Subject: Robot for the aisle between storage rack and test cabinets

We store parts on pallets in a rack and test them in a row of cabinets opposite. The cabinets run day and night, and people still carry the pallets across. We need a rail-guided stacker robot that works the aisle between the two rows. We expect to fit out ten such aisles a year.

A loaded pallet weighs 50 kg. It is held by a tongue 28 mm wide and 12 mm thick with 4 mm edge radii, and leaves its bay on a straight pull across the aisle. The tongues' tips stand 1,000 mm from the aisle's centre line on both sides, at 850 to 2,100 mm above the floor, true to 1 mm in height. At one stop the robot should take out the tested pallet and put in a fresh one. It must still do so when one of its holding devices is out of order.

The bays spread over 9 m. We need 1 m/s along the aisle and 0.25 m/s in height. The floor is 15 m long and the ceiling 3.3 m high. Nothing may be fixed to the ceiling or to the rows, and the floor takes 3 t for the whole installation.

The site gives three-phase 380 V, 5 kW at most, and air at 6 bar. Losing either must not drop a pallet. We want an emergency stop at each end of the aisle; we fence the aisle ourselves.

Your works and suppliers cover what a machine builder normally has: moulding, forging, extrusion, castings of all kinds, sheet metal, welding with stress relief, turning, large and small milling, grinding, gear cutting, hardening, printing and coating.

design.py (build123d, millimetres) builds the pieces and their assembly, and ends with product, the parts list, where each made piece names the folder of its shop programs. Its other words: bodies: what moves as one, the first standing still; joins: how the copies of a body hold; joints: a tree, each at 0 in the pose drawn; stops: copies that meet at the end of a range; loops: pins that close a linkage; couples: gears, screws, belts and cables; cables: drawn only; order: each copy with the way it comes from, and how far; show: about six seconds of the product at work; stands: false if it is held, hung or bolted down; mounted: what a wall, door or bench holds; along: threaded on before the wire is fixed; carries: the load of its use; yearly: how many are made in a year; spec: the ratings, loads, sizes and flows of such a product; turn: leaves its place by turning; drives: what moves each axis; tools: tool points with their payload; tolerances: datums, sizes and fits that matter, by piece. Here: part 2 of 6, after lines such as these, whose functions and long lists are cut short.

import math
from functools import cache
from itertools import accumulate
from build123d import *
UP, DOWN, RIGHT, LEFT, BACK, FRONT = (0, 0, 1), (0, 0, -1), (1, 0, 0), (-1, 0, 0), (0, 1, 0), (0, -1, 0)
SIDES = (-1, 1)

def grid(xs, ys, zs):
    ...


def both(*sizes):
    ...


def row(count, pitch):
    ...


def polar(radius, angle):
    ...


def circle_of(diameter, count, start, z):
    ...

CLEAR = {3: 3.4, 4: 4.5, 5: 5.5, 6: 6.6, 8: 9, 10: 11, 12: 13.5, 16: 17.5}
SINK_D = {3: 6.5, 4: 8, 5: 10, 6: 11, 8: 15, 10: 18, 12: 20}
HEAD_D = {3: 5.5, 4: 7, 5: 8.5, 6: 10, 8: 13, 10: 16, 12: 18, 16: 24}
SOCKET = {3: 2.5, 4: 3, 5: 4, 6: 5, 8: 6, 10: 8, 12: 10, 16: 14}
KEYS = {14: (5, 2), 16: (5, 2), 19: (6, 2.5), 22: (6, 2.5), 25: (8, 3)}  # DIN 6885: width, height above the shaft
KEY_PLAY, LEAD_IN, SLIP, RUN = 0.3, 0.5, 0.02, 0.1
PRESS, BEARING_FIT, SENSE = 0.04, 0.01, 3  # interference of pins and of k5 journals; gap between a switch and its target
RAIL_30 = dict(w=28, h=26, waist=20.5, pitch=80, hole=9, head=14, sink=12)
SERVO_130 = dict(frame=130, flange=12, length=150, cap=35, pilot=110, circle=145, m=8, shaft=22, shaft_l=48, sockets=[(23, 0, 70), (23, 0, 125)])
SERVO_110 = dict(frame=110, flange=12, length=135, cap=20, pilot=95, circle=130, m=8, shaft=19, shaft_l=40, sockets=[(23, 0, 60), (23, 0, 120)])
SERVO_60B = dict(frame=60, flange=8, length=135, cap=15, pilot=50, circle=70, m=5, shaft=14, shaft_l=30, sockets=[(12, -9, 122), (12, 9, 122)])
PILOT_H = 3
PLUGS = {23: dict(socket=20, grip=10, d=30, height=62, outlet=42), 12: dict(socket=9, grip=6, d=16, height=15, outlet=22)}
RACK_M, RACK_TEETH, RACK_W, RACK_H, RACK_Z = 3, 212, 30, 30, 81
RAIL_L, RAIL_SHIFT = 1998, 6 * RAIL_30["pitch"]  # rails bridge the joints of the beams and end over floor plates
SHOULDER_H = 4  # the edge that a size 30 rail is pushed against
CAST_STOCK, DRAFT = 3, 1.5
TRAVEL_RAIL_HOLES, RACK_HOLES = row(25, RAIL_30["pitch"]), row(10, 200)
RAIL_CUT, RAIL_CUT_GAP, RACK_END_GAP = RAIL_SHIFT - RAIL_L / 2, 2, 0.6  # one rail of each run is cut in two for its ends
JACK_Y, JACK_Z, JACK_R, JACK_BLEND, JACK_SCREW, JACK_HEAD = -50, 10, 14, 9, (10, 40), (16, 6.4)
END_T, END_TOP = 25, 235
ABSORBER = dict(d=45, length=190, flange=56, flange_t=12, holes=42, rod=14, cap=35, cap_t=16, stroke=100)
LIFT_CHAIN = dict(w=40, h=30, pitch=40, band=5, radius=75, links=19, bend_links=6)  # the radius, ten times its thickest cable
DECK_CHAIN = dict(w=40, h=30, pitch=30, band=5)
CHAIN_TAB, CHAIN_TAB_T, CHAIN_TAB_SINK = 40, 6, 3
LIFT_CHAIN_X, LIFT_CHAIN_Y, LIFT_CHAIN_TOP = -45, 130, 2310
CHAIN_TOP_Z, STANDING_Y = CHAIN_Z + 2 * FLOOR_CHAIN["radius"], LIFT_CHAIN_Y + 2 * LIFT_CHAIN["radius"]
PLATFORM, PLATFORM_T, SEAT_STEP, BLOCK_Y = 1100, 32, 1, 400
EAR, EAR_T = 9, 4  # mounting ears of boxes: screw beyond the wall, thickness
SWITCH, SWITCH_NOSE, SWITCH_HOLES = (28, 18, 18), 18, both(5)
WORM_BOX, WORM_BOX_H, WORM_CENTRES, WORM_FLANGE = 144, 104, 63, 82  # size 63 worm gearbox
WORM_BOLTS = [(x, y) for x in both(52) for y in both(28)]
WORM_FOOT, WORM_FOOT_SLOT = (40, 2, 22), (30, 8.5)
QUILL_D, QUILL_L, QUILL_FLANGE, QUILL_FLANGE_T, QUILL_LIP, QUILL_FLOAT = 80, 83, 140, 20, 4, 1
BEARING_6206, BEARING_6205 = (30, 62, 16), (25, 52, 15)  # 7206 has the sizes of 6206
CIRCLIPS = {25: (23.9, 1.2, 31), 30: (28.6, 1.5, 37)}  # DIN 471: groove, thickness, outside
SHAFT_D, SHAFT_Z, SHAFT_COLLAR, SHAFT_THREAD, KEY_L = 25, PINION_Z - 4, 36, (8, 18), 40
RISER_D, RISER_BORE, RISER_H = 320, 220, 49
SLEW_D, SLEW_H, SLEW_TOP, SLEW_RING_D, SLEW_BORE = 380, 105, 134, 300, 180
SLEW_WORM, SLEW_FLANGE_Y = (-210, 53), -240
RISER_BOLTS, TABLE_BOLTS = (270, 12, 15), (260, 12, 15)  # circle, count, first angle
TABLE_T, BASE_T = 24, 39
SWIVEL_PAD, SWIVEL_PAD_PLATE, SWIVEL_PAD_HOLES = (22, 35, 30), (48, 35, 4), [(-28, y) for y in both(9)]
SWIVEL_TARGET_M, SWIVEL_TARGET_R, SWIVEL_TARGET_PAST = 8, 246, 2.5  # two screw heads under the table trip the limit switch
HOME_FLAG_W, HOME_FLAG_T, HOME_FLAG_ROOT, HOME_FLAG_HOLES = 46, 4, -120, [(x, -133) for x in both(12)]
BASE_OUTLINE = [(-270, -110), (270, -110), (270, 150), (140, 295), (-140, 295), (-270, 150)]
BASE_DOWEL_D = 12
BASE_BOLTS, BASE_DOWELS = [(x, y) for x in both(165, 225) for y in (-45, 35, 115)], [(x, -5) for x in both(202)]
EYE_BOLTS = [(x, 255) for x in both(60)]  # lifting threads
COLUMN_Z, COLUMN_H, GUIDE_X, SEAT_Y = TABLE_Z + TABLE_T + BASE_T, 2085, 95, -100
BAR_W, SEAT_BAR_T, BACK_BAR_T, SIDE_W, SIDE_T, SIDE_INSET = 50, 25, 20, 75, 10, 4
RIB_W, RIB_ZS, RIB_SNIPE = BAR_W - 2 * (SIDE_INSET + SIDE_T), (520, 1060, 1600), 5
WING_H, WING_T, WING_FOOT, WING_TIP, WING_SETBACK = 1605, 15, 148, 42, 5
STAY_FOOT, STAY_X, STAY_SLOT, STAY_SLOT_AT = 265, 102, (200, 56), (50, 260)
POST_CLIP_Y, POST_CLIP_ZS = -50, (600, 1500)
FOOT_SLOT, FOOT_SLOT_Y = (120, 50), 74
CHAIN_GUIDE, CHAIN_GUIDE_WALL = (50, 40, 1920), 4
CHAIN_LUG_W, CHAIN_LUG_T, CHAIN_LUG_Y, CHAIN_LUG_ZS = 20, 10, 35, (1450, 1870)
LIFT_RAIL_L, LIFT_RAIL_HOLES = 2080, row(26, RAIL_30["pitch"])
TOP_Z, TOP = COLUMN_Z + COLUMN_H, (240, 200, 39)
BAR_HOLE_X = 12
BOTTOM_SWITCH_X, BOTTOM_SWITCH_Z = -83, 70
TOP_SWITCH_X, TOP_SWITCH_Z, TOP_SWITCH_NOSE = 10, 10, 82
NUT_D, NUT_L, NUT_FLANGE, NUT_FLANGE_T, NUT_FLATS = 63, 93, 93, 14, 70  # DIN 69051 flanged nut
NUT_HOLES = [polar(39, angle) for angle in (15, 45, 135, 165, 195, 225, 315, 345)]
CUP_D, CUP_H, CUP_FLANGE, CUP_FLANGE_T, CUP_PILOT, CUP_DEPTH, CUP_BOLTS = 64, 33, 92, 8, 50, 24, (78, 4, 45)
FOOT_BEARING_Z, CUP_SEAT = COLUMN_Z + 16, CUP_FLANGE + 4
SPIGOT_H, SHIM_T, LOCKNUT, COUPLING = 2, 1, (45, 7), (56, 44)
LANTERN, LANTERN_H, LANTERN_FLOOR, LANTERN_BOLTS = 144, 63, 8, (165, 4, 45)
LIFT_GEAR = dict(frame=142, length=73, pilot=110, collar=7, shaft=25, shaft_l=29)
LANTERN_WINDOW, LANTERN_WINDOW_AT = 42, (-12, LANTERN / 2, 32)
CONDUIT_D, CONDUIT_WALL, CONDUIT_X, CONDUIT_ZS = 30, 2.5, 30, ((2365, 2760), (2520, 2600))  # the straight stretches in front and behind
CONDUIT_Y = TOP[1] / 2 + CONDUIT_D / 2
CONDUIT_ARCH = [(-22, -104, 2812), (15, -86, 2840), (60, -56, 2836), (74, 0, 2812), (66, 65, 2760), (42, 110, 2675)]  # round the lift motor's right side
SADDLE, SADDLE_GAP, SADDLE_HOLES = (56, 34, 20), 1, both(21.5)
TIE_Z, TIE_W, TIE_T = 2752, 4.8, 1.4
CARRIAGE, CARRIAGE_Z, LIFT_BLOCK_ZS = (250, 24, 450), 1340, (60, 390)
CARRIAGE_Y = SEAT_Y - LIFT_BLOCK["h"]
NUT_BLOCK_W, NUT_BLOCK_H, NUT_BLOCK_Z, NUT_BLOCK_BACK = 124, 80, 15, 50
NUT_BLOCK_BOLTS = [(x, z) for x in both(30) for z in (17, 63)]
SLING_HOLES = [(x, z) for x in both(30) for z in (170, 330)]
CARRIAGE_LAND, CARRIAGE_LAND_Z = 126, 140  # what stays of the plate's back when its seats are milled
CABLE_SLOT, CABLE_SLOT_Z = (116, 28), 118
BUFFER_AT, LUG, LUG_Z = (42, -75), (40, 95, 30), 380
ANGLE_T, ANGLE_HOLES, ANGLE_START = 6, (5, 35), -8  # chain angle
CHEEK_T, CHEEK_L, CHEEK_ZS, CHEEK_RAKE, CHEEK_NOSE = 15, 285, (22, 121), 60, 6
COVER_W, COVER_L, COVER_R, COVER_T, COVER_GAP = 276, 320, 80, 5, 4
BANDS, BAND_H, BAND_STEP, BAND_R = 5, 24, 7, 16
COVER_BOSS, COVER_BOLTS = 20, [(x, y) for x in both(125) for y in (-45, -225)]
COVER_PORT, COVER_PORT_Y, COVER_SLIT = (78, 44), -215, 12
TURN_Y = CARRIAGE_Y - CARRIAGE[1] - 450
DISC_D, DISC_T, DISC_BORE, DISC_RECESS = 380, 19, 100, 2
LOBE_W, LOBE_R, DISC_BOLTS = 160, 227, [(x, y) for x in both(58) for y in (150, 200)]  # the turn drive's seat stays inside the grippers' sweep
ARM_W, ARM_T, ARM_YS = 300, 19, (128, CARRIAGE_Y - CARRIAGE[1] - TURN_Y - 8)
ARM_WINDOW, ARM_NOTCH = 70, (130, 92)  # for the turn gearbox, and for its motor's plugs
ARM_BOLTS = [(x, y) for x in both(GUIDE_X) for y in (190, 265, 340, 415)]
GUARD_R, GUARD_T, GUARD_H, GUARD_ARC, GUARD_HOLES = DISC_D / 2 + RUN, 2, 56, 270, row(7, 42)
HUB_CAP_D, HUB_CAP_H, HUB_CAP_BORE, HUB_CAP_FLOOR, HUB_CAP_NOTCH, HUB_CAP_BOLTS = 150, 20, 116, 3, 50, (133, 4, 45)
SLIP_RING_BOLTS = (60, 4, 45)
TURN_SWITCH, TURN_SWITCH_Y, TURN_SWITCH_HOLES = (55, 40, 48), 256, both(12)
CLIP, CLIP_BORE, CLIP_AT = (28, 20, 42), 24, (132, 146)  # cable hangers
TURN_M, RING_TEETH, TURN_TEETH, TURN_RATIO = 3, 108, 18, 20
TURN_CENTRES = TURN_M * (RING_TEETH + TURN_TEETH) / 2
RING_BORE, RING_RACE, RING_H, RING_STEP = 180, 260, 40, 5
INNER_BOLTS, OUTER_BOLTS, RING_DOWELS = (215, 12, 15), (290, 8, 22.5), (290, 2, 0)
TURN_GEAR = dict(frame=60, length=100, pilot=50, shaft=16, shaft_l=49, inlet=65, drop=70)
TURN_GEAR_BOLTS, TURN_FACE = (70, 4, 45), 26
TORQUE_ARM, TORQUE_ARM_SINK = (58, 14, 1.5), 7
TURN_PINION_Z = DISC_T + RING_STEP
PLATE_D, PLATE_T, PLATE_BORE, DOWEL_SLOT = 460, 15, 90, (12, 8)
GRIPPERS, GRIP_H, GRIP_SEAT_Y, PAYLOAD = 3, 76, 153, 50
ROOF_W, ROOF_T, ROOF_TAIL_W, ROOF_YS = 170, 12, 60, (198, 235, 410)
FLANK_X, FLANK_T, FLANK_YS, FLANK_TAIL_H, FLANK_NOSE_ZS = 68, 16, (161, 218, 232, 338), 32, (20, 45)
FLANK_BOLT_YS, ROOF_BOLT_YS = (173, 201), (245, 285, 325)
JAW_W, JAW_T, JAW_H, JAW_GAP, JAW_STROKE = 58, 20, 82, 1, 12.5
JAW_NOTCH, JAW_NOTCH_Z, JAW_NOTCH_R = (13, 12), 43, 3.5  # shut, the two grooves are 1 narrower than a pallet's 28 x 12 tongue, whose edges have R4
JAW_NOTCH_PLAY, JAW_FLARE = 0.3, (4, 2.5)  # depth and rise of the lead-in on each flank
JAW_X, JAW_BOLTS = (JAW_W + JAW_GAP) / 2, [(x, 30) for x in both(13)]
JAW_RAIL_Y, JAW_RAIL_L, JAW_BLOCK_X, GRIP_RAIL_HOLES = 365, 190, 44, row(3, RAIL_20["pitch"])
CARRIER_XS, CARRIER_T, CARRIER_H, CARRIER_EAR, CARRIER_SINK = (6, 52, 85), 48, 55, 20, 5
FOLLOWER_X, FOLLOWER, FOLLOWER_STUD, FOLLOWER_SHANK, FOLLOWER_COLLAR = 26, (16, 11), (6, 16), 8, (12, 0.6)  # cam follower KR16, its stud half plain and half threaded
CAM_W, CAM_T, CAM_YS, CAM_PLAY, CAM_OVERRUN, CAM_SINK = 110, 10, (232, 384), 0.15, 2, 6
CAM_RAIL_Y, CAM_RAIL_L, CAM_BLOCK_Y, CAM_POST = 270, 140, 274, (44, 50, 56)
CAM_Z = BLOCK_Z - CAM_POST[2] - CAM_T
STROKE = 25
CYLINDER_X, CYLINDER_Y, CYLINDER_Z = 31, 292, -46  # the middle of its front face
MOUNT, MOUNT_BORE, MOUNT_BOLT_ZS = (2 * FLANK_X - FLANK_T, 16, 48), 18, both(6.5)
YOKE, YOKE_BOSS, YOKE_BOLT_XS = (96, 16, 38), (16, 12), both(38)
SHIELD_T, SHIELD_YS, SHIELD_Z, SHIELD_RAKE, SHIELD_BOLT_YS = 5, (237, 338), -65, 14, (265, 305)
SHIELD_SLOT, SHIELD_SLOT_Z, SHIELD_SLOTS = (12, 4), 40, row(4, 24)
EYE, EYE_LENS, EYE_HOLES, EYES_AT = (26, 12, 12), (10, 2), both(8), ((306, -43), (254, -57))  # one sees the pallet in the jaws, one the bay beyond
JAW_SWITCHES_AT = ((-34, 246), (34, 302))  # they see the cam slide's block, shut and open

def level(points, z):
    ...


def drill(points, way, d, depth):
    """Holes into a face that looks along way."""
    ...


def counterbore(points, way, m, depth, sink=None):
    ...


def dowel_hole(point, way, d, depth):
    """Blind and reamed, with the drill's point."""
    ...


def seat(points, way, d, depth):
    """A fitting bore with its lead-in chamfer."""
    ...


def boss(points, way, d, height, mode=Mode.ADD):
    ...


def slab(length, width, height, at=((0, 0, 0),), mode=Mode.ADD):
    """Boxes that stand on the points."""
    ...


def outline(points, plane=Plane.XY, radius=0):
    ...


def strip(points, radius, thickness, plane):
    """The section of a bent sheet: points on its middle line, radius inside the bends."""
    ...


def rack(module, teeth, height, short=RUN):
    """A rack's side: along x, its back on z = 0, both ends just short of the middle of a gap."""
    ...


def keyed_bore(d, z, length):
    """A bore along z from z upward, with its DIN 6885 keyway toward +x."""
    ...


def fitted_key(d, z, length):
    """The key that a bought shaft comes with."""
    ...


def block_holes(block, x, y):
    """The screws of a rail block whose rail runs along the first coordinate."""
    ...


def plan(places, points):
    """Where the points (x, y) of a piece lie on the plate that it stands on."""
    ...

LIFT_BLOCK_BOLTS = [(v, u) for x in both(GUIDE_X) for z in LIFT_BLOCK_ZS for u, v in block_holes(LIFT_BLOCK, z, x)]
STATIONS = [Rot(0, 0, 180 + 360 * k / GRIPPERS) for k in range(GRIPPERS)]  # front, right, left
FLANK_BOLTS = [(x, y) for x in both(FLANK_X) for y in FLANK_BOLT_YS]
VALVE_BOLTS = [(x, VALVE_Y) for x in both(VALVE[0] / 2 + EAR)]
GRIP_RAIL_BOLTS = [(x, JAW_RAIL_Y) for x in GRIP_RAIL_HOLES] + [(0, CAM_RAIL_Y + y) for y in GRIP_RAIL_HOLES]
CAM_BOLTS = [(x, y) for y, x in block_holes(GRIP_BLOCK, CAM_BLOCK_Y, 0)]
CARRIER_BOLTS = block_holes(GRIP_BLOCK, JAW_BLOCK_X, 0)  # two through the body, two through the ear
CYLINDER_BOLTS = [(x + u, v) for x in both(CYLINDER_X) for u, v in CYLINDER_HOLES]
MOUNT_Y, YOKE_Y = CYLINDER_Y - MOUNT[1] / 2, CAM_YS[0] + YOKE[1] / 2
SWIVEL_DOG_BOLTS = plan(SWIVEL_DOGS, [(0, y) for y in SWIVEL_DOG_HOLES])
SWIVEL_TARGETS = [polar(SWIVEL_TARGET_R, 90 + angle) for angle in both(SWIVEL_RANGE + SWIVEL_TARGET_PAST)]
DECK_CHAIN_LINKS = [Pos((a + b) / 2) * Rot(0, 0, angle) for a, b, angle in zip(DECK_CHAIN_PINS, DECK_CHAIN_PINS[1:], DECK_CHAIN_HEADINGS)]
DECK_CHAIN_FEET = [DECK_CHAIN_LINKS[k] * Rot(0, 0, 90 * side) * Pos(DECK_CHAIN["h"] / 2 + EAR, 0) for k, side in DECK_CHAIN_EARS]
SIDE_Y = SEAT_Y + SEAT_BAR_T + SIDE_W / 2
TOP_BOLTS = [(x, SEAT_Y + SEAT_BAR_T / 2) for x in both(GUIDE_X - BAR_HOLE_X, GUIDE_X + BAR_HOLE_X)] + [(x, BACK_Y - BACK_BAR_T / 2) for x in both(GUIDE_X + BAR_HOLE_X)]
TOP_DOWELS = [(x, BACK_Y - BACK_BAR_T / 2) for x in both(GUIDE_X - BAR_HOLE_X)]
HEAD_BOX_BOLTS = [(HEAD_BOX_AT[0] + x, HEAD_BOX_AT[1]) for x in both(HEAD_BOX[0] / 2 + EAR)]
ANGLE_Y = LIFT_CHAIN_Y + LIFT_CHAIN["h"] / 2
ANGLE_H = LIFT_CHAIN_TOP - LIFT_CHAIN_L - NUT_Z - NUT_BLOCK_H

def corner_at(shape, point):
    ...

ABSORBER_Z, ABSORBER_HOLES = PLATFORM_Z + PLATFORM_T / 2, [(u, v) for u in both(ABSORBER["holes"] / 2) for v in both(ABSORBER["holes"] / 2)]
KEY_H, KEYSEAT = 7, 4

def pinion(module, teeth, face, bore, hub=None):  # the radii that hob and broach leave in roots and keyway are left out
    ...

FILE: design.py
# ---------------------------------------------------------------- swivel and column

def make_riser():
    with BuildPart() as ring:
        with BuildSketch():
            Circle(RISER_D / 2)
            Circle(RISER_BORE / 2, mode=Mode.SUBTRACT)
        extrude(amount=RISER_H)
        drill(circle_of(*RISER_BOLTS, RISER_H), UP, CLEAR[12], RISER_H)
    return ring.part


def make_swivel_table():
    with BuildPart() as table:
        extrude(outline(BASE_OUTLINE, radius=10), TABLE_T, dir=UP)
        boss([(0, 0, 0)], UP, SLEW_RING_D, TABLE_T)
        seat([(0, 0, 0)], DOWN, SLEW_BORE + 40, TABLE_T)  # on the slewing drive's pilot
        counterbore(circle_of(*TABLE_BOLTS, TABLE_T), UP, 12, TABLE_T)
        drill(level(BASE_BOLTS, TABLE_T), UP, 16, TABLE_T)
        drill(level(BASE_DOWELS, TABLE_T), UP, BASE_DOWEL_D - PRESS, TABLE_T)
        drill(level(SWIVEL_DOG_BOLTS, TABLE_T), UP, 12, TABLE_T)
        drill(level(SWIVEL_TARGETS, TABLE_T), UP, SWIVEL_TARGET_M, TABLE_T)
        drill(level(HOME_FLAG_HOLES, TABLE_T), UP, 5, 12)
        drill(level(EYE_BOLTS, TABLE_T), UP, 10, TABLE_T)
    return table.part


def make_column_foot():
    with BuildPart() as foot:
        with BuildSketch():
            add(outline(BASE_OUTLINE, radius=10))
            with Locations((0, FOOT_SLOT_Y)):  # the cables come up through the swivel
                SlotOverall(*FOOT_SLOT, mode=Mode.SUBTRACT)
        extrude(amount=BASE_T)
        drill([(0, 0, BASE_T)], UP, CUP_SEAT, SEAT_STEP)
        seat([(0, 0, BASE_T - SEAT_STEP)], UP, CUP_PILOT, PILOT_H + 1)
        drill(circle_of(*CUP_BOLTS, BASE_T - SEAT_STEP), UP, 6, 15)
        drill(level(BASE_BOLTS, BASE_T), UP, CLEAR[16], BASE_T)
        drill(level(BASE_DOWELS, BASE_T), UP, BASE_DOWEL_D, BASE_T)
        drill(level(EYE_BOLTS, BASE_T), UP, 10, BASE_T)
    return foot.part


def make_seat_bar():
    with BuildPart() as bar:
        slab(BAR_W, SEAT_BAR_T, COLUMN_H)
        slab((BAR_W - RAIL_30["w"]) / 2, SHOULDER_H, COLUMN_H, [(-(BAR_W + RAIL_30["w"]) / 4, -(SEAT_BAR_T + SHOULDER_H) / 2, 0)])
        drill([(0, -SEAT_BAR_T / 2, COLUMN_H / 2 + z) for z in LIFT_RAIL_HOLES], FRONT, 8, SEAT_BAR_T)  # size 30 profile rail
        drill(grid(both(BAR_HOLE_X), [0], [COLUMN_H]), UP, 10, 24)
    return bar.part


def make_back_bar():
    with BuildPart() as bar:
        slab(BAR_W, BACK_BAR_T, COLUMN_H)
        drill([(-BAR_HOLE_X, 0, COLUMN_H)], UP, 10, 24)
        dowel_hole((BAR_HOLE_X, 0, COLUMN_H), UP, 8 - PRESS, 14)
        drill([(GUIDE_X + BOTTOM_SWITCH_X, BACK_BAR_T / 2, BOTTOM_SWITCH_Z + v) for v in SWITCH_HOLES], BACK, 3, 9)
    return bar.part


def make_post_side():
    with BuildPart() as side:
        slab(SIDE_T, SIDE_W, COLUMN_H)
        drill(grid([SIDE_T / 2], [POST_CLIP_Y - SIDE_Y], POST_CLIP_ZS), RIGHT, 5, SIDE_T)  # cable hangers outside, vents inside
    return side.part


def make_post_rib():
    with BuildPart() as rib:
        slab(RIB_W, SIDE_W, SIDE_T)
        chamfer(rib.edges().filter_by(Axis.Z), RIB_SNIPE)  # clears the welds and vents the post
    return rib.part


def make_wing():
    with BuildPart() as wing:
        extrude(outline([(0, 0), (WING_FOOT, 0), (WING_TIP, WING_H), (0, WING_H)], Plane.XZ), WING_T / 2, both=True)
    return wing.part


def make_back_stay():
    with BuildPart() as stay:
        with BuildSketch(Plane.YZ):
            Polygon((0, 0), (STAY_FOOT, 0), (WING_TIP, WING_H), (0, WING_H), align=None)
            with Locations(STAY_SLOT_AT):
                SlotOverall(*STAY_SLOT, rotation=90, mode=Mode.SUBTRACT)
        extrude(amount=WING_T / 2, both=True)
    return stay.part


GUIDE_BACK_Y = STANDING_Y + LIFT_CHAIN["h"] / 2 + CHAIN_GUIDE_WALL


def make_chain_lug():
    """Reaches from the back stay past the rising run to the side of the chain's guide."""
    inner, side, front = CHAIN_LUG_W - STAY_X, LIFT_CHAIN_X - CHAIN_GUIDE[0] / 2, GUIDE_BACK_Y - CHAIN_GUIDE[1]
    shape = [(-STAY_X, CHAIN_LUG_Y), (inner, CHAIN_LUG_Y), (inner, front - CHAIN_LUG_W), (side, front), (side, GUIDE_BACK_Y), (-STAY_X, GUIDE_BACK_Y)]
    with BuildPart() as lug:
        extrude(outline(shape), CHAIN_LUG_T, dir=UP)
    return lug.part


def make_chain_guide():
    """A channel behind and beside the standing run, as high as that run ever grows."""
    (width, depth, height), wall = CHAIN_GUIDE, CHAIN_GUIDE_WALL
    with BuildPart() as guide:
        with BuildSketch():
            Rectangle(width, depth, align=(Align.CENTER, Align.MIN))
            with Locations((0, wall)):
                Rectangle(width - 2 * wall, depth, align=(Align.CENTER, Align.MIN), mode=Mode.SUBTRACT)
        extrude(amount=height)
        drill([(x, 0, CHAIN_TAB / 2) for x, _, _ in chain_tab_holes(LIFT_CHAIN)], FRONT, 5, wall)
    return guide.part


def make_top_plate():
    top = TOP[2]
    with BuildPart() as plate:
        with BuildSketch():
            RectangleRounded(TOP[0], TOP[1], 3)
        extrude(amount=top)
        seat([(0, 0, top)], UP, BEARING_6206[1], SPIGOT_H + SHIM_T + 2 * BEARING_6206[2])  # two 7206 bearings
        drill([(0, 0, top)], UP, BEARING_6206[1] - 8, top)
        drill(circle_of(*LANTERN_BOLTS, top), UP, 10, 22)
        drill(level(TOP_BOLTS, top), UP, CLEAR[10], top)
        drill(level(TOP_DOWELS, top), UP, 8, top)
        drill([(TOP_SWITCH_X + x, -TOP[1] / 2, TOP_SWITCH_Z) for x in SWITCH_HOLES], FRONT, 3, 9)
        for side in SIDES:
            drill([(side * CONDUIT_X + x, side * TOP[1] / 2, SADDLE[2] / 2) for x in SADDLE_HOLES], (0, side, 0), 5, 13)
    return plate.part


def make_motor_housing():
    """Its spigot clamps the bearings' outer rings; its bore centres the gearbox; a key reaches both of the coupling's screws through the window."""
    with BuildPart() as housing:
        with BuildSketch():
            RectangleRounded(LANTERN, LANTERN, 8)
        extrude(amount=LANTERN_H)
        boss([(0, 0, 0)], DOWN, BEARING_6206[1] - RUN, SPIGOT_H)
        seat([(0, 0, LANTERN_H)], UP, LIFT_GEAR["pilot"], PILOT_H + 2)
        drill([(0, 0, LANTERN_H)], UP, COUPLING[0] + 24, LANTERN_H - LANTERN_FLOOR)
        drill([(0, 0, LANTERN_H)], UP, BEARING_6206[1] - 10, LANTERN_H + SPIGOT_H)
        drill(circle_of(*LANTERN_BOLTS, LANTERN_H), UP, CLEAR[10], LANTERN_H)
        drill([LANTERN_WINDOW_AT], BACK, LANTERN_WINDOW, LANTERN / 2)
    return housing.part


def cup_section():
    r, pilot, bore, c = CUP_D / 2, CUP_PILOT / 2 - SLIP, BEARING_6205[1] / 2, LEAD_IN
    return [(bore - 8, -PILOT_H), (pilot - c, -PILOT_H), (pilot, c - PILOT_H), (pilot, 0), (CUP_FLANGE / 2, 0), (CUP_FLANGE / 2, CUP_FLANGE_T), (r, CUP_FLANGE_T),
            (r, CUP_H - c), (r - c, CUP_H), (bore + c, CUP_H), (bore, CUP_H - c), (bore, CUP_H - CUP_DEPTH), (bore - 8, CUP_H - CUP_DEPTH)]


def make_foot_bearing_cup():
    """The 6205's outer ring floats in it."""
    with BuildPart() as cup:
        revolve(outline(cup_section(), Plane.XZ), Axis.Z)
        drill(circle_of(*CUP_BOLTS, CUP_FLANGE_T), UP, CLEAR[6], CUP_FLANGE_T)
    return cup.part


def make_conduit_saddle():
    """Its legs stay clear of the top plate, so the screws squeeze the conduit."""
    width, depth, height = SADDLE
    with BuildPart() as saddle:
        with BuildSketch():
            with Locations((0, SADDLE_GAP + depth / 2)):
                RectangleRounded(width, depth, 1)
            SlotCenterToCenter(CONDUIT_D, CONDUIT_D, rotation=90, mode=Mode.SUBTRACT)
        extrude(amount=height)
        drill(grid(SADDLE_HOLES, [SADDLE_GAP + depth], [height / 2]), BACK, CLEAR[5], depth)
    return saddle.part


# ---------------------------------------------------------------- carriage and arm

def make_carriage_plate():
    width, thick, height = CARRIAGE
    with BuildPart() as plate:
        with BuildSketch(Plane.XZ):
            with Locations((0, height / 2)):
                RectangleRounded(width, height, 5)
            with Locations((0, CABLE_SLOT_Z)):
                SlotOverall(*CABLE_SLOT, mode=Mode.SUBTRACT)
        extrude(amount=thick)
        slab(CARRIAGE_LAND, SEAT_STEP, height - CARRIAGE_LAND_Z, [(0, SEAT_STEP / 2, CARRIAGE_LAND_Z)])
        counterbore([(x, -thick, z) for x, z in LIFT_BLOCK_BOLTS], FRONT, 8, thick)
        drill([(x, -thick, NUT_BLOCK_Z + z) for x, z in NUT_BLOCK_BOLTS], FRONT, CLEAR[10], thick)
        drill([(x, -thick, z) for x, z in SLING_HOLES], FRONT, CLEAR[8], thick + SEAT_STEP)
    return plate.part


ARM_FACE_Y, COVER_FLOOR_Z = CARRIAGE_Y - CARRIAGE[1], CHEEK_ZS[1] - BANDS * BAND_H + COVER_T


def make_arm_cheek():
    low, top = CHEEK_ZS
    with BuildPart() as cheek:
        extrude(outline([(0, low), (0, top), (-CHEEK_L, top), (-CHEEK_L, top - CHEEK_NOSE), (CHEEK_RAKE - CHEEK_L, low)], Plane.YZ), CHEEK_T / 2, both=True)
        drill([(0, TURN_Y + y - ARM_FACE_Y, top) for x, y in ARM_BOLTS if x > 0], UP, 8, 18)
    return cheek.part


def make_buffer_lug():
    with BuildPart() as lug:
        slab(*LUG, [(0, LUG[1] / 2, 0)])
        drill([(0, BUFFER_AT[1] - CARRIAGE_Y - SEAT_STEP, LUG[2])], UP, 10, LUG[2])
    return lug.part


def make_nut_housing():
    with BuildPart() as housing:
        slab(NUT_BLOCK_W, NUT_BLOCK_BACK - CARRIAGE_Y, NUT_BLOCK_H, [(0, (NUT_BLOCK_BACK + CARRIAGE_Y) / 2, 0)])
        seat([(0, 0, 0)], DOWN, NUT_D, NUT_BLOCK_H / 2)
        drill([(0, 0, NUT_BLOCK_H)], UP, NUT_D + 4, NUT_BLOCK_H / 2)
        drill(level(NUT_HOLES, 0), DOWN, 8, 20)
        drill(level([BUFFER_AT], 0), DOWN, 10, 24)
        drill([(x, CARRIAGE_Y, z) for x, z in NUT_BLOCK_BOLTS], FRONT, 10, 24)
        drill(grid([LIFT_CHAIN_X], ANGLE_HOLES, [NUT_BLOCK_H]) + level(HEAD_BOX_BOLTS, NUT_BLOCK_H), UP, 5, 12)
    return housing.part


ANGLE_LINE = [(ANGLE_START, ANGLE_T / 2), (ANGLE_Y + ANGLE_T / 2, ANGLE_T / 2), (ANGLE_Y + ANGLE_T / 2, ANGLE_H)]


def make_chain_angle():
    with BuildPart() as angle:
        extrude(strip(ANGLE_LINE, ANGLE_T, ANGLE_T, Plane.YZ), LIFT_CHAIN["w"] / 2, both=True)
        drill(grid([0], ANGLE_HOLES, [ANGLE_T]), UP, CLEAR[5], ANGLE_T)
        drill(grid(both(LIFT_CHAIN["w"] / 2 - 8), [ANGLE_Y], [ANGLE_H - CHAIN_TAB / 2]), FRONT, 5, ANGLE_T)
    return angle.part


COVER_BACK = Plane(origin=(0, -COVER_GAP, 0), z_dir=(0, *polar(1, 180 - DRAFT)))


def cover_bands(inset):
    """Five rounded bands under z = 0, each a step inside the one above; they run on past the carriage's face, y = 0."""
    with BuildPart() as bands:
        for k in range(BANDS):
            back, top = k * BAND_STEP + inset, min(0, (0.5 - k) * BAND_H)
            with BuildSketch(Plane.XY.offset(top)):
                RectangleRounded(COVER_W - 2 * back, 2 * (COVER_L - back), COVER_R - back)
            extrude(amount=inset - top - (k + 1) * BAND_H, taper=DRAFT)
            fillet(bands.edges().group_by(Axis.Z)[0], BAND_R - inset)
    return bands.part


def cover_hollow():
    with BuildPart() as hollow:
        add(cover_bands(COVER_T))
        with BuildSketch(Plane.XY.offset(-BANDS * BAND_H)):  # the bosses stand out of the wall
            with Locations(*[(x + math.copysign(COVER_BOSS / 2, x), y) for x, y in COVER_BOLTS]):
                SlotCenterToCenter(COVER_BOSS, COVER_BOSS)
        extrude(amount=BANDS * BAND_H, taper=DRAFT, mode=Mode.SUBTRACT)
    return hollow.part


def make_arm_cover():
    with BuildPart() as cover:
        add(cover_bands(0))
        add(cover_hollow(), mode=Mode.SUBTRACT)
        split(bisect_by=COVER_BACK)
        with BuildSketch(Plane(origin=(0, COVER_PORT_Y, -BANDS * BAND_H))):
            SlotOverall(*COVER_PORT)
            Rectangle(COVER_SLIT, -COVER_PORT_Y, align=(Align.CENTER, Align.MIN))  # lets the cover come off past the cables
        extrude(amount=COVER_T, mode=Mode.SUBTRACT)
        drill(level(COVER_BOLTS, 0), UP, 5, 14)
    return cover.part


def make_arm_plate():
    """Lies under the fixed plate, so that the grippers pass over it."""
    nose, back = ARM_YS
    with BuildPart() as plate:
        with BuildSketch() as shape:
            with Locations((0, back)):
                Rectangle(ARM_W, back - nose, align=(Align.CENTER, Align.MAX))
                Rectangle(*ARM_NOTCH, align=(Align.CENTER, Align.MAX), mode=Mode.SUBTRACT)
            with Locations((0, TURN_CENTRES)):
                Rectangle(ARM_WINDOW, ARM_WINDOW, mode=Mode.SUBTRACT)
            fillet(shape.vertices(), 8)
        extrude(amount=-ARM_T)
        counterbore(level(ARM_BOLTS, 0), UP, 8, ARM_T)
        counterbore([(x, ARM_FACE_Y + y - TURN_Y, 0) for x, y in COVER_BOLTS], UP, 5, ARM_T)
        counterbore(level(DISC_BOLTS, -ARM_T), DOWN, 10, ARM_T)
        drill(grid(both(CLIP_AT[0]), [CLIP_AT[1]], [0]), UP, 5, ARM_T)
        drill([(ARM_W / 2, TURN_SWITCH_Y + y, -ARM_T / 2) for y in TURN_SWITCH_HOLES], RIGHT, 5, 13)
    return plate.part


def rim(radius):
    """Point and outward direction of each screw of the gear guard."""
    return [((*polar(radius, angle - 90), DISC_T / 2), (*polar(1, angle - 90), 0)) for angle in GUARD_HOLES]


def make_fixed_plate():
    with BuildPart() as plate:
        with BuildSketch() as shape:
            Circle(LOBE_R)
            Rectangle(LOBE_W, 2 * LOBE_R, align=(Align.CENTER, Align.MIN), mode=Mode.INTERSECT)
            Circle(DISC_D / 2)
            fillet(shape.vertices().filter_by(lambda v: v.Y > 1), 10)
        extrude(amount=DISC_T)
        drill([(0, 0, DISC_T)], UP, DISC_BORE, DISC_T)
        seat([(0, 0, DISC_T)], UP, RING_RACE, DISC_RECESS)  # centres the slewing ring
        drill(circle_of(*INNER_BOLTS, DISC_T), UP, CLEAR[10], DISC_T)
        drill([(0, TURN_CENTRES, DISC_T)], UP, TURN_GEAR["pilot"], DISC_T)
        counterbore([(x, y + TURN_CENTRES, z) for x, y, z in circle_of(*TURN_GEAR_BOLTS, DISC_T)], UP, 5, DISC_T)
        drill(level(DISC_BOLTS, DISC_T), UP, 10, DISC_T)
        drill(circle_of(*HUB_CAP_BOLTS, DISC_T), UP, 5, DISC_T)
        drill(DRAINS, UP, CLEAR[8], DISC_T)
        for point, way in rim(DISC_D / 2):
            drill([point], way, 5, 11)
    return plate.part


DRAINS = [(*polar(DISC_D / 2 - 35, angle), DISC_T) for angle in (205, 335)]  # spent grease leaves the gear guard here


def make_gear_guard():
    with BuildPart() as guard:
        with BuildSketch(Plane.XZ.rotated((0, 0, -90 - GUARD_ARC / 2))):
            with Locations((GUARD_R, 0)):
                Rectangle(GUARD_T, GUARD_H, align=Align.MIN)
        revolve(axis=Axis.Z, revolution_arc=GUARD_ARC)
        for point, way in rim(GUARD_R + GUARD_T):
            drill([point], way, CLEAR[6], 2 * GUARD_T)
    return guard.part


def make_hub_cap():
    """Carries the slip ring, whose cables leave toward the arm."""
    depth = HUB_CAP_H - HUB_CAP_FLOOR
    with BuildPart() as cap:
        boss([(0, 0, 0)], DOWN, HUB_CAP_D, HUB_CAP_H)
        with BuildSketch():
            Circle(HUB_CAP_BORE / 2)
            Rectangle(HUB_CAP_NOTCH, HUB_CAP_D, align=(Align.CENTER, Align.MIN))
            with Locations((0, HUB_CAP_D / 2 + HUB_CAP_NOTCH / 2)):  # flared for the cables
                Circle(0.8 * HUB_CAP_NOTCH)
        extrude(amount=-depth, mode=Mode.SUBTRACT)
        counterbore(circle_of(*HUB_CAP_BOLTS, -HUB_CAP_H), DOWN, 5, HUB_CAP_H)
        drill(circle_of(*SLIP_RING_BOLTS, -HUB_CAP_H), DOWN, CLEAR[5], HUB_CAP_FLOOR)
    return cap.part


def make_turn_pinion():
    return pinion(TURN_M, TURN_TEETH, TURN_FACE, TURN_GEAR["shaft"])


# ---------------------------------------------------------------- head and grippers

def make_turning_plate():
    with BuildPart() as plate:
        boss([(0, 0, 0)], DOWN, PLATE_D, PLATE_T)
        with BuildSketch():  # each seat takes a gripper's two flanks between its walls
            with Locations(*[station * Pos(0, GRIP_SEAT_Y) for station in STATIONS]):
                RectangleRounded(2 * (FLANK_X + RUN) + FLANK_T, PLATE_D / 2, 7, align=(Align.CENTER, Align.MIN))
        extrude(amount=-SEAT_STEP, mode=Mode.SUBTRACT)
        with BuildSketch():  # the slip ring's torque arm
            with Locations((TORQUE_ARM[0] / 2, 0)):
                SlotCenterToCenter(TORQUE_ARM[0], TORQUE_ARM[1] + 4)
        extrude(amount=-TORQUE_ARM_SINK, mode=Mode.SUBTRACT)
        drill([(TORQUE_ARM[0], 0, 0)], UP, 4, PLATE_T)
        drill([(0, 0, 0)], UP, PLATE_BORE, PLATE_T)
        counterbore(circle_of(*OUTER_BOLTS, 0), UP, 8, PLATE_T)
        hole, slot = circle_of(*RING_DOWELS, 0)  # one dowel places the plate, the other clocks it
        drill([hole], UP, DOWEL_SLOT[1], PLATE_T)
        with BuildSketch():
            with Locations(slot):
                SlotOverall(*DOWEL_SLOT)
        extrude(amount=-PLATE_T, mode=Mode.SUBTRACT)
        drill(level(plan(STATIONS, FLANK_BOLTS), 0), UP, 8, PLATE_T)
        drill(level(plan(STATIONS, VALVE_BOLTS), 0), UP, 5, PLATE_T)
    return plate.part

def make_gripper_plate():
    """Both rails hang under it: the jaws' across, the cam slide's along."""
    tail, shoulder, tip = ROOF_YS
    half = [(ROOF_TAIL_W / 2, tail), (ROOF_W / 2, shoulder), (ROOF_W / 2, tip)]
    with BuildPart() as plate:
        extrude(outline(half + [(-x, y) for x, y in reversed(half)], radius=3), ROOF_T, dir=UP)
        counterbore(grid(both(FLANK_X), ROOF_BOLT_YS, [ROOF_T]), UP, 6, ROOF_T)
        drill(level(GRIP_RAIL_BOLTS, 0), DOWN, 5, ROOF_T)  # size 20 profile rails
        drill([(x + u, y, 0) for x, y in JAW_SWITCHES_AT for u in SWITCH_HOLES], DOWN, 3, ROOF_T)
        drill(grid([-ROOF_W / 2], SHIELD_BOLT_YS, [ROOF_T / 2]), LEFT, 4, 13)
    return plate.part


def make_gripper_flank():
    """Its tail stands on the turning plate; its leg reaches down past the rim to the cylinders."""
    (tail, step, leg, nose), low = FLANK_YS, CYLINDER_Z - MOUNT[2] / 2
    throat = (CYLINDER_Y, FLANK_NOSE_ZS[0])
    with BuildPart() as flank:
        with BuildSketch(Plane.YZ) as side:
            Polygon((tail, 0), (leg, 0), (leg, low), (CYLINDER_Y, low), throat, (nose, FLANK_NOSE_ZS[1]), (nose, GRIP_H), (leg, GRIP_H), (step, FLANK_TAIL_H), (tail, FLANK_TAIL_H), align=None)
            fillet([corner_at(side, point) for point in ((leg, 0), (leg, low), throat, (step, FLANK_TAIL_H))], 7)
        extrude(amount=FLANK_T / 2, both=True)
        drill(grid([0], FLANK_BOLT_YS, [FLANK_TAIL_H]), UP, CLEAR[8], FLANK_TAIL_H)
        drill(grid([0], ROOF_BOLT_YS, [GRIP_H]), UP, 6, 17)
        drill([(FLANK_T / 2, MOUNT_Y, CYLINDER_Z + z) for z in MOUNT_BOLT_ZS], RIGHT, CLEAR[6], FLANK_T)
    return flank.part


def make_cylinder_mount():
    width, thick, _ = MOUNT
    with BuildPart() as mount:
        Box(*MOUNT)
        drill(grid(both(CYLINDER_X), [-thick / 2], [0]), FRONT, MOUNT_BORE, thick)
        counterbore([(x, -thick / 2, z) for x, z in CYLINDER_BOLTS], FRONT, 6, thick)  # ISO 21287 cylinders, bore 32
        for side in SIDES:
            drill(grid([side * width / 2], [0], MOUNT_BOLT_ZS), (side, 0, 0), 6, 15.5)
    return mount.part


def make_rod_yoke():
    """Hangs under the cam plate; its bosses reach into the mount to the two piston rods."""
    (width, thick, height), z = YOKE, CYLINDER_Z - CAM_Z
    with BuildPart() as yoke:
        slab(width, thick, height, [(0, 0, -height)])
        boss(grid(both(CYLINDER_X), [thick / 2], [z]), BACK, *YOKE_BOSS)
        counterbore(grid(both(CYLINDER_X), [-thick / 2], [z]), FRONT, 8, thick + YOKE_BOSS[1])
        drill(grid(YOKE_BOLT_XS, [0], [0]), UP, 6, 12)
    return yoke.part


def make_cam_plate():
    """Its slanted slots halve the cylinders' stroke and double their force."""
    with BuildPart() as plate:
        with BuildSketch():
            with Locations((0, sum(CAM_YS) / 2)):
                RectangleRounded(CAM_W, CAM_YS[1] - CAM_YS[0], 6)
            for side in SIDES:
                run = Vector(side * JAW_STROKE, -STROKE)
                with Locations(Vector(side * FOLLOWER_X, JAW_RAIL_Y) + run / 2):
                    SlotCenterToCenter(run.length + 2 * CAM_OVERRUN, FOLLOWER[0] + CAM_PLAY, rotation=math.degrees(math.atan2(run.Y, run.X)), mode=Mode.SUBTRACT)
        extrude(amount=CAM_T)
        counterbore(level(CAM_BOLTS, 0), DOWN, 5, CAM_T, CAM_SINK)
        drill(grid(YOKE_BOLT_XS, [YOKE_Y], [0]), DOWN, CLEAR[6], CAM_T)
    return plate.part


def make_cam_post():
    with BuildPart() as post:
        slab(*CAM_POST, [(0, CAM_BLOCK_Y, 0)])
        drill(level(CAM_BOLTS, 0), DOWN, CLEAR[5], CAM_POST[2])  # size 20 rail block
    return post.part


def make_jaw_carrier():
    """Turned about, it serves the other side."""
    inner, waist, ear = CARRIER_XS
    with BuildPart() as carrier:
        extrude(outline([(inner, 0), (waist, 0), (waist, CARRIER_H - CARRIER_EAR), (ear, CARRIER_H - CARRIER_EAR), (ear, CARRIER_H), (inner, CARRIER_H)], Plane.XZ), CARRIER_T / 2, both=True)
        counterbore(level(CARRIER_BOLTS[:2], 0), DOWN, 5, CARRIER_H, CARRIER_SINK)  # size 20 rail block
        drill(level(CARRIER_BOLTS[2:], CARRIER_H), UP, CLEAR[5], CARRIER_EAR)
        drill([(FOLLOWER_X, 0, 0)], DOWN, FOLLOWER_STUD[0], FOLLOWER_STUD[1] + 2)  # KR16: reamed H7 for the plain shank, tapped beyond it
        drill([(JAW_X + x, CARRIER_T / 2, z) for x, z in JAW_BOLTS], BACK, CLEAR[6], CARRIER_T)
    return carrier.part


def make_jaw():
    """Grooved on both edges, so that it fits either side. The groove takes a pallet's tongue, the step below its heel."""
    (depth, height), (run, rise) = JAW_NOTCH, JAW_FLARE
    flank = (height + JAW_NOTCH_PLAY) / 2
    with BuildPart() as jaw:
        with BuildSketch(Plane.XZ):
            Rectangle(JAW_W, JAW_H, align=(Align.CENTER, Align.MIN))
            with Locations(*[(x, JAW_NOTCH_Z + height / 2) for x in both(JAW_W / 2)]):
                RectangleRounded(2 * depth, 2 * flank, JAW_NOTCH_R, mode=Mode.SUBTRACT)
                Polygon((run, flank), (0, flank + rise), (-run, flank), (-run, -flank), (0, -flank - rise), (run, -flank), align=None, mode=Mode.SUBTRACT)
            with Locations(*[(x, 0) for x in both(JAW_W / 2)]):
                RectangleRounded(2 * depth, 2 * height, JAW_NOTCH_R, mode=Mode.SUBTRACT)
        extrude(amount=-JAW_T)
        drill([(x, 0, z) for x, z in JAW_BOLTS], FRONT, 6, 14)
    return jaw.part


def make_sensor_plate():
    (inner, outer), top = SHIELD_YS, GRIP_H + ROOF_T
    with BuildPart() as plate:
        with BuildSketch(Plane.YZ):
            add(outline([(inner, SHIELD_Z), (outer - SHIELD_RAKE, SHIELD_Z), (outer, 0), (outer, top), (inner, top)], radius=3))
            with Locations(*[((inner + outer) / 2 + y, SHIELD_SLOT_Z) for y in SHIELD_SLOTS]):
                SlotOverall(*SHIELD_SLOT, mode=Mode.SUBTRACT)
        extrude(amount=-SHIELD_T)
        drill(grid([0], SHIELD_BOLT_YS, [GRIP_H + ROOF_T / 2]), RIGHT, CLEAR[4], SHIELD_T)
        drill([(0, y + u, z) for y, z in EYES_AT for u in EYE_HOLES], RIGHT, 3, SHIELD_T)
    return plate.part


# ---------------------------------------------------------------- bought parts

def hexagon_socket(across, z, depth):
    with BuildSketch(Plane.XY.offset(z)) as socket:
        RegularPolygon(across / 2, 6, major_radius=False)
    extrude(socket.sketch, -depth, mode=Mode.SUBTRACT)


@cache
def make_cap_screw(m, length):
    with BuildPart() as screw:
        boss([(0, 0, 0)], UP, HEAD_D[m], m)
        boss([(0, 0, 0)], DOWN, m, length)
        hexagon_socket(SOCKET[m], m, 0.55 * m)
    return screw.part


@cache
def make_button_screw(m, length):
    with BuildPart() as screw:
        revolve(outline([(0, 0), (0.95 * m, 0), (0.95 * m, 0.1 * m), (0.75 * m, 0.35 * m), (0.4 * m, 0.55 * m), (0, 0.55 * m)], Plane.XZ), Axis.Z)
        boss([(0, 0, 0)], DOWN, m, length)
        hexagon_socket(0.6 * m, 0.55 * m, 0.35 * m)
    return screw.part


def hexagon(across, height):
    with BuildSketch() as head:
        RegularPolygon(across / 2, 6, major_radius=False)
    extrude(head.sketch, height)


def make_jack_screw():
    with BuildPart() as screw:
        hexagon(*JACK_HEAD)
        boss([(0, 0, 0)], DOWN, *JACK_SCREW)
    return screw.part


def make_dowel(d, length):
    with BuildPart() as pin:
        boss([(0, 0, 0)], UP, d, length)
        chamfer(pin.edges().filter_by(GeomType.CIRCLE), d / 10)
    return pin.part


def make_window_plug():
    with BuildPart() as plug:
        stepped([(LANTERN_WINDOW + 1, -10, 10), (LANTERN_WINDOW + 4, 0, 1.5)])
        drill([(0, 0, -10)], DOWN, LANTERN_WINDOW - 5, 10)
    return plug.part


def make_grommet():
    """Sits on the edge of the cover's port, the wall from z = 0 down."""
    length, width = COVER_PORT
    with BuildPart() as grommet:
        for grow, z, height, mode in ((6, 0, 2, Mode.ADD), (0, -COVER_T, COVER_T, Mode.ADD), (6, -COVER_T - 2, 2, Mode.ADD), (-4, -COVER_T - 2, COVER_T + 4, Mode.SUBTRACT)):
            with BuildSketch(Plane.XY.offset(z)):
                SlotOverall(length + grow, width + grow)
            extrude(amount=height, mode=mode)
    return grommet.part


def conduit_way():
    """Up in front of the column, over beside the lift motor, and down behind."""
    front, rear = (grid([side * CONDUIT_X], [side * CONDUIT_Y], zs) for side, zs in zip(SIDES, CONDUIT_ZS))
    with BuildLine() as way:
        Line(*front)
        Spline(front[1], *CONDUIT_ARCH, rear[1], tangents=(UP, DOWN), tangent_scalars=(1, 1))
        Line(*rear[::-1])
    return way.wire()


def make_conduit():
    """A soft hose round the top switch's lead."""
    with BuildPart() as hose:
        with BuildSketch(Plane(origin=(-CONDUIT_X, -CONDUIT_Y, CONDUIT_ZS[0][0]))):
            Circle(CONDUIT_D / 2)
            Circle(CONDUIT_D / 2 - CONDUIT_WALL, mode=Mode.SUBTRACT)
        sweep(path=conduit_way())
    return hose.part


def make_cable_tie():
    """Steadies the hose against the lift motor."""
    frame = SERVO_110["frame"]
    with BuildSketch() as held:
        for turn in (0, 90):
            Rectangle(frame, frame - servo_notch(SERVO_110), rotation=turn)
        with Locations((-CONDUIT_X, -CONDUIT_Y)):
            Circle(CONDUIT_D / 2)
    with BuildSketch() as inside:
        make_hull(held.edges())
    with BuildPart() as tie:
        with BuildSketch():
            offset(inside.sketch, TIE_T)
            with Locations((frame / 2 + 3, 0)):  # its lock
                Rectangle(5, 8)
            add(inside.sketch, mode=Mode.SUBTRACT)
        extrude(amount=TIE_W)
    return tie.part


def make_ring(bore, outside, height):
    """Washers, bushes and caps."""
    with BuildPart() as ring:
        boss([(0, 0, 0)], UP, outside, height)
        if bore:
            drill([(0, 0, height)], UP, bore, height)
    return ring.part


def make_bearing_ring(sizes, inner):
    bore, outside, width = sizes
    race = [(bore + 0.3 * (outside - bore), 0, width), (bore + 0.6 * (outside - bore), width / 4, width / 2)]  # the ball row is one ridge
    with BuildPart() as ring:
        stepped(race if inner else [(outside, 0, width)])
        stepped([(bore, 0, width)] if inner else race, 0 if inner else RUN, Mode.SUBTRACT)
    return ring.part


def make_circlip(d):
    groove, thickness, outside = CIRCLIPS[d]
    with BuildPart() as clip:
        add(make_ring(groove, outside, thickness))
        slab(outside / 2, 3, thickness, [(outside / 2, 0, 0)], Mode.SUBTRACT)
    return clip.part


def make_key():
    with BuildPart() as key:
        with BuildSketch(Plane.YZ):
            SlotOverall(KEY_L, KEYS[SHAFT_D][0], rotation=90)
        extrude(amount=KEY_H)
    return key.part


def make_buffer(size, stud):
    with BuildPart() as buffer:
        boss([(0, 0, 0)], UP, *size)
        chamfer(buffer.edges().sort_by(Axis.Z)[-1], 0.08 * size[0])
        boss([(0, 0, 0)], DOWN, *stud)
    return buffer.part


def make_block_buffer():
    with BuildPart() as buffer:
        slab(*SWIVEL_PAD_PLATE, [((SWIVEL_PAD[0] - SWIVEL_PAD_PLATE[0]) / 2, 0, 0)])
        slab(*SWIVEL_PAD, [(0, 0, SWIVEL_PAD_PLATE[2])])
        drill(level(SWIVEL_PAD_HOLES, 0), DOWN, CLEAR[6], SWIVEL_PAD_PLATE[2])
    return buffer.part


def make_shock_absorber():  # body and rod are one solid
    """Its flange lies behind the end plate; at the end of the stroke the cap is flush with the plate's face."""
    tip = END_T + ABSORBER["stroke"]
    with BuildPart() as absorber:
        with BuildSketch():
            RectangleRounded(ABSORBER["flange"], ABSORBER["flange"], 4)
        extrude(amount=-ABSORBER["flange_t"])
        stepped([(ABSORBER["d"], -ABSORBER["length"], ABSORBER["length"]), (ABSORBER["rod"], 0, tip), (ABSORBER["cap"], tip - ABSORBER["cap_t"], ABSORBER["cap_t"])])
        drill(level(ABSORBER_HOLES, 0), UP, CLEAR[8], ABSORBER["flange_t"])
    return absorber.part


def rail_section(rail, play):
    w, n, h = rail["w"] / 2 + play, rail["waist"] / 2 + play, rail["h"]
    half = [(w, -play), (w, 0.45 * h), (n, 0.58 * h), (n, 0.68 * h), (w, 0.8 * h), (w, 0.95 * h + play), (w - 0.05 * h, h + play)]
    return outline(half + [(-y, z) for y, z in reversed(half)], Plane.YZ)


def make_rail(rail, length, holes):
    with BuildPart() as bar:
        extrude(rail_section(rail, 0), length / 2, both=True)
        drill(grid(holes, [0], [rail["h"]]), UP, rail["hole"], rail["h"])
        drill(grid(holes, [0], [rail["h"]]), UP, rail["head"], rail["sink"])
    return bar.part


def rail_holes(span):
    return [y for y in TRAVEL_RAIL_HOLES if span[0] < y < span[1]]


def make_end_rail(span):
    with BuildPart() as bar:
        add(make_rail(RAIL_30, RAIL_L, rail_holes(span)))
        slab(span[1] - span[0], 2 * RAIL_30["w"], 2 * RAIL_30["h"], [(sum(span) / 2, 0, -1)], Mode.INTERSECT)
    return bar.part


def make_rail_block(rail, block):
    height = block["h"] - block["gap"]
    with BuildPart() as runner:
        slab(block["steel"], block["body"], height, [(0, 0, block["gap"])])
        slab(block["steel"], block["w"], block["flange"], [(0, 0, block["h"] - block["flange"])])
        slab(block["length"], block["body"] - 2, height - 1, [(0, 0, block["gap"])])  # end caps and seals
        extrude(rail_section(rail, RUN / 2), block["length"] / 2, both=True, mode=Mode.SUBTRACT)
        drill(level(block_holes(block, 0, 0), block["h"]), UP, block["m"], block["deep"])
    return runner.part


def make_travel_rack():
    with BuildPart() as bar:
        extrude(rack(RACK_M, RACK_TEETH, RACK_H, RACK_END_GAP), RACK_W / 2, both=True)
        drill(grid(RACK_HOLES, [0], [0]), DOWN, 10, 18)
    return bar.part


def chain_links(chain, places, pitch, spine):
    """Drag chain links at places in the side view: two side plates with a pivot each, and two cross bars."""
    w, h, band = chain["w"], chain["h"], chain["band"]
    with BuildPart() as links:
        extrude(Plane.YZ.offset(w / 2 - band + 1) * spine, band - 2.5, dir=RIGHT)
        with BuildSketch(Plane.YZ.offset(w / 2 - band)):
            with Locations(*places):
                Rectangle(pitch - 2, h)
        extrude(amount=band - 0.5)
        with BuildSketch(Plane.YZ.offset(w / 2 - 1)):
            with Locations(*places):
                Circle(h / 4)
        extrude(amount=1)
        mirror(about=Plane.YZ)
        with BuildSketch(Plane.YZ):
            with Locations(*places):
                with GridLocations(0, h - 5, 1, 2):
                    Rectangle(0.4 * pitch, 4)
        extrude(amount=w / 2 - band, both=True)
    return links.part


def make_chain_run(chain, lengths, opened=0):  # its links are one solid
    """opened: the links at its end where the cables rise into the bend."""
    pitch, count = chain["pitch"], chain["links"]
    with BuildSketch() as spine:
        Rectangle(count * pitch, chain["h"] - 6, align=(Align.MIN, Align.CENTER))
    length = chain_links(chain, [Pos((k + 0.5) * pitch, 0) for k in range(count)], pitch, spine.sketch)
    with BuildPart() as run:
        with Locations(*[(0, k * count * pitch) for k in range(lengths)]):
            add(length)
        if opened:
            slab(chain["w"] - 2 * chain["band"], 2 * opened * pitch, chain["h"], [(0, lengths * count * pitch, 0)], Mode.SUBTRACT)
    return run.part


def make_chain_bend(chain):  # it keeps its shape and goes with the moving run
    radius, h, count = chain["radius"], chain["h"], chain["bend_links"]
    angles = [90 - 180 * (k + 0.5) / count for k in range(count - 1)]
    with BuildSketch() as spine:
        Circle(radius + h / 2 - 3)
        Circle(radius - h / 2 + 3, mode=Mode.SUBTRACT)
        Rectangle(2 * radius, 4 * radius, align=(Align.MAX, Align.CENTER), mode=Mode.SUBTRACT)
    with BuildPart() as bend:
        add(chain_links(chain, [Pos(*polar(radius, a)) * Rot(0, 0, a - 90) for a in angles], (2 * radius - h) * math.tan(math.pi / 2 / count), spine.sketch))
        split(bisect_by=Plane.XY.offset(h / 2 + 0.5 - radius))
    return bend.part


def make_deck_chain():  # its links and three mounting ears are one solid
    w, h, pitch = DECK_CHAIN["w"], DECK_CHAIN["h"], DECK_CHAIN["pitch"]
    with BuildSketch() as spine:
        with Locations(*DECK_CHAIN_LINKS):
            Rectangle(pitch + 4, h - 6)
    with BuildPart() as chain:
        add(chain_links(DECK_CHAIN, DECK_CHAIN_LINKS, pitch, spine.sketch))
        with BuildSketch(Plane.YZ.offset(-w / 2)):
            with Locations(*[foot * Pos(-EAR / 2, 0) for foot in DECK_CHAIN_FEET]):
                SlotCenterToCenter(EAR, 16)
            with Locations(*DECK_CHAIN_FEET):
                Circle(CLEAR[5] / 2, mode=Mode.SUBTRACT)
        extrude(amount=EAR_T)
    return chain.part


def chain_tab_holes(chain):
    return grid(both(chain["w"] / 2 - 8), [-CHAIN_TAB / 2], [chain["h"] / 2])


def make_chain_end(chain, hole, sink=0):
    w, h, band = chain["w"], chain["h"], chain["band"]
    with BuildPart() as end:
        slab(w, CHAIN_TAB, CHAIN_TAB_T, [(0, -CHAIN_TAB / 2, h / 2 - CHAIN_TAB_T)])
        slab(band, 12, h, grid(both((w - band) / 2), [-6], [-h / 2]))
        drill(chain_tab_holes(chain), UP, hole, CHAIN_TAB_T)
        if sink:  # keeps the screws' heads off the cables
            drill([(x, y, z - CHAIN_TAB_T) for x, y, z in chain_tab_holes(chain)], DOWN, SINK_D[5], sink)
    return end.part


def servo_bolts(servo, z):
    return circle_of(servo["circle"], 4, 45, z)


def servo_sockets(servo):
    return [(servo["frame"] / 2, y, -z) for _, y, z in servo["sockets"]]


def servo_notch(servo):
    return servo["frame"] - servo["circle"] / math.sqrt(2) + HEAD_D[servo["m"]] + 2


def rotor_steps(servo):
    """Diameter, lower end and length: the shaft and its magnets."""
    return [(servo["shaft"], 8 - servo["length"], servo["length"] - 8 + servo["shaft_l"]), (0.5 * servo["frame"], -0.65 * servo["length"], 0.5 * servo["length"])]


def stepped(steps, play=0, mode=Mode.ADD, at=Location()):
    """Cylinders on one axis; with play, the room that they turn in."""
    for d, z, length in steps:
        with Locations(at * Pos(0, 0, z + length / 2)):
            Cylinder((d + play) / 2, length + play, mode=mode)


def make_servo(servo):
    """Flange face on z = 0, shaft toward +z, sockets toward +x."""
    frame, length, thread = servo["frame"], servo["length"], servo["sockets"][0][0]
    notch = servo_notch(servo)
    with BuildPart() as case:
        with BuildSketch():
            Rectangle(frame, frame)
            with GridLocations(frame, frame, 2, 2):
                RectangleRounded(notch, notch, servo["m"] / 2 + 2, mode=Mode.SUBTRACT)
        extrude(amount=-length)
        with BuildSketch():
            RectangleRounded(frame, frame, frame / 15)
        extrude(amount=-servo["flange"])
        boss([(0, 0, -length)], DOWN, 0.8 * frame, servo["cap"])
        chamfer(case.edges().sort_by(Axis.Z)[0], frame / 20)
        boss([(0, 0, 0)], UP, servo["pilot"], PILOT_H)
        boss(servo_sockets(servo), RIGHT, thread, PLUGS[thread]["socket"])
        drill(servo_bolts(servo, 0), UP, CLEAR[servo["m"]], servo["flange"])
        stepped(rotor_steps(servo), RUN, Mode.SUBTRACT)
    return case.part


def make_rotor(servo):
    with BuildPart() as rotor:
        stepped(rotor_steps(servo))
        fitted_key(servo["shaft"], 8, servo["shaft_l"] - 10)
    return rotor.part


@cache
def make_plug(thread, angled=True):
    """Keyed plug: its coupling nut on z = 0; an angled one has its outlet toward +x."""
    plug = PLUGS[thread]
    with BuildPart() as body:
        boss([(0, 0, 0)], UP, plug["d"], plug["grip"] + 2)
        boss([(0, 0, 0)], UP, 0.85 * plug["d"], plug["height"] + 0.42 * plug["d"])
        chamfer(body.edges().sort_by(Axis.Z)[-1], plug["d"] / 16)
        if angled:
            boss([(0, 0, plug["height"])], RIGHT, 0.65 * plug["d"], plug["outlet"])
        drill([(0, 0, 0)], DOWN, thread, plug["grip"])
    return body.part


def hub_steps(servo, tail_d, reach):
    """A gearbox's input, from the motor's flange: the hub on the motor's shaft, then its sun or worm."""
    return [(servo["shaft"] + 12, PILOT_H + 2, servo["shaft_l"] - 2), (tail_d, servo["shaft_l"] + PILOT_H, reach - servo["shaft_l"] - PILOT_H)]


def make_gear_input(servo, steps):
    with BuildPart() as hub:
        stepped(steps)
        keyed_bore(servo["shaft"], 0, servo["shaft_l"])
    return hub.part


def motor_seat(servo, steps, at):
    """A gearbox's motor face: pilot, four threads and the room for its input."""
    stepped([(servo["pilot"], 0, PILOT_H + 1), (servo["shaft"] + 8, 0, PILOT_H + 3)], 0, Mode.SUBTRACT, at)
    stepped(steps, RUN, Mode.SUBTRACT, at)
    for point in servo_bolts(servo, 0):
        stepped([(servo["m"], 0, 2 * servo["m"])], 0, Mode.SUBTRACT, at * Pos(point))


def aimed(origin, x_dir, z_dir):
    return Plane(origin=origin, x_dir=x_dir, z_dir=z_dir).location


# Each gearbox: where its motor sits, its input, and its output as steps along z.
WORM_MOTOR = aimed((-WORM_FLANGE, -WORM_CENTRES, WORM_BOX_H / 2), BACK, RIGHT)
WORM_INPUT = hub_steps(SERVO_130, 25, WORM_FLANGE + 55)
WORM_OUTPUT = [(45, PILOT_H + 1, WORM_BOX_H - PILOT_H - 1), (100, WORM_BOX_H / 2 - 14, 28)]
SLEW_MOTOR = aimed((SLEW_WORM[0], SLEW_FLANGE_Y, SLEW_WORM[1]), RIGHT, BACK)
SLEW_INPUT = hub_steps(SERVO_110, 30, 130 - SLEW_FLANGE_Y) + [(59, -60 - SLEW_FLANGE_Y, 120)]
SLEW_OUTPUT = [(SLEW_D - 20, 30, 46), (SLEW_RING_D, 30, SLEW_TOP - 30)]
LIFT_MOTOR = Pos(0, 0, -LIFT_GEAR["length"])
LIFT_INPUT = hub_steps(SERVO_110, 50, 50.5)
LIFT_OUTPUT = [(100, -22, 16), (35, -6, 6 + LIFT_GEAR["collar"]), (LIFT_GEAR["shaft"], 0, LIFT_GEAR["shaft_l"])]
TURN_MOTOR = aimed((0, TURN_GEAR["inlet"], -TURN_GEAR["drop"]), UP, FRONT)
TURN_INPUT = hub_steps(SERVO_60B, 18, TURN_GEAR["inlet"] - 12)
TURN_OUTPUT = [(46, -40, 28), (22, -90, 90 + TURN_PINION_Z), (TURN_GEAR["shaft"], 0, TURN_GEAR["shaft_l"])]


def make_worm_gearbox():
    half, nose, frame = WORM_BOX / 2, WORM_CENTRES + 35, SERVO_130["frame"]
    with BuildPart() as case:
        with BuildSketch():
            with Locations((0, (half - nose) / 2)):
                RectangleRounded(WORM_BOX, half + nose, 8)
        extrude(amount=WORM_BOX_H)
        slab(WORM_BOX - 16, 12, 9, grid([0], [-nose, half], [WORM_BOX_H / 2 - 4.5 + z for z in row(6, 16)]), Mode.SUBTRACT)  # cooling fins
        boss([(0, 6 - nose, WORM_BOX_H / 2 - 12)], FRONT, 22, 9)  # oil plug
        drill([(0, -3 - nose, WORM_BOX_H / 2 - 12)], FRONT, 8, 4)
        feet = [(x, z) for x in both(half - WORM_FOOT[0] / 2) for z in (WORM_FOOT[2] / 2, WORM_BOX_H - WORM_FOOT[2] / 2)]
        slab(WORM_FOOT[0], 10, WORM_FOOT[2], [(x, 5 - nose - WORM_FOOT[1], z - WORM_FOOT[2] / 2) for x, z in feet])
        with BuildSketch(Plane.XZ.offset(nose + WORM_FOOT[1])):
            with Locations(*feet):
                SlotOverall(*WORM_FOOT_SLOT)
        extrude(amount=-7, mode=Mode.SUBTRACT)
        slab(WORM_FLANGE - half + 1, frame, frame, [((1 - WORM_FLANGE - half) / 2, -WORM_CENTRES, (WORM_BOX_H - frame) / 2)])
        boss([(half, -WORM_CENTRES, WORM_BOX_H / 2)], RIGHT, 50, 3)
        drill([(0, 0, 0)], DOWN, QUILL_D, PILOT_H + 1)
        drill(level(WORM_BOLTS, WORM_BOX_H), UP, CLEAR[8], WORM_BOX_H)
        stepped(WORM_OUTPUT, RUN, Mode.SUBTRACT)
        motor_seat(SERVO_130, WORM_INPUT, WORM_MOTOR)
    return case.part


def make_worm_wheel():
    with BuildPart() as wheel:
        stepped(WORM_OUTPUT)
        keyed_bore(SHAFT_D, 0, WORM_BOX_H)
    return wheel.part
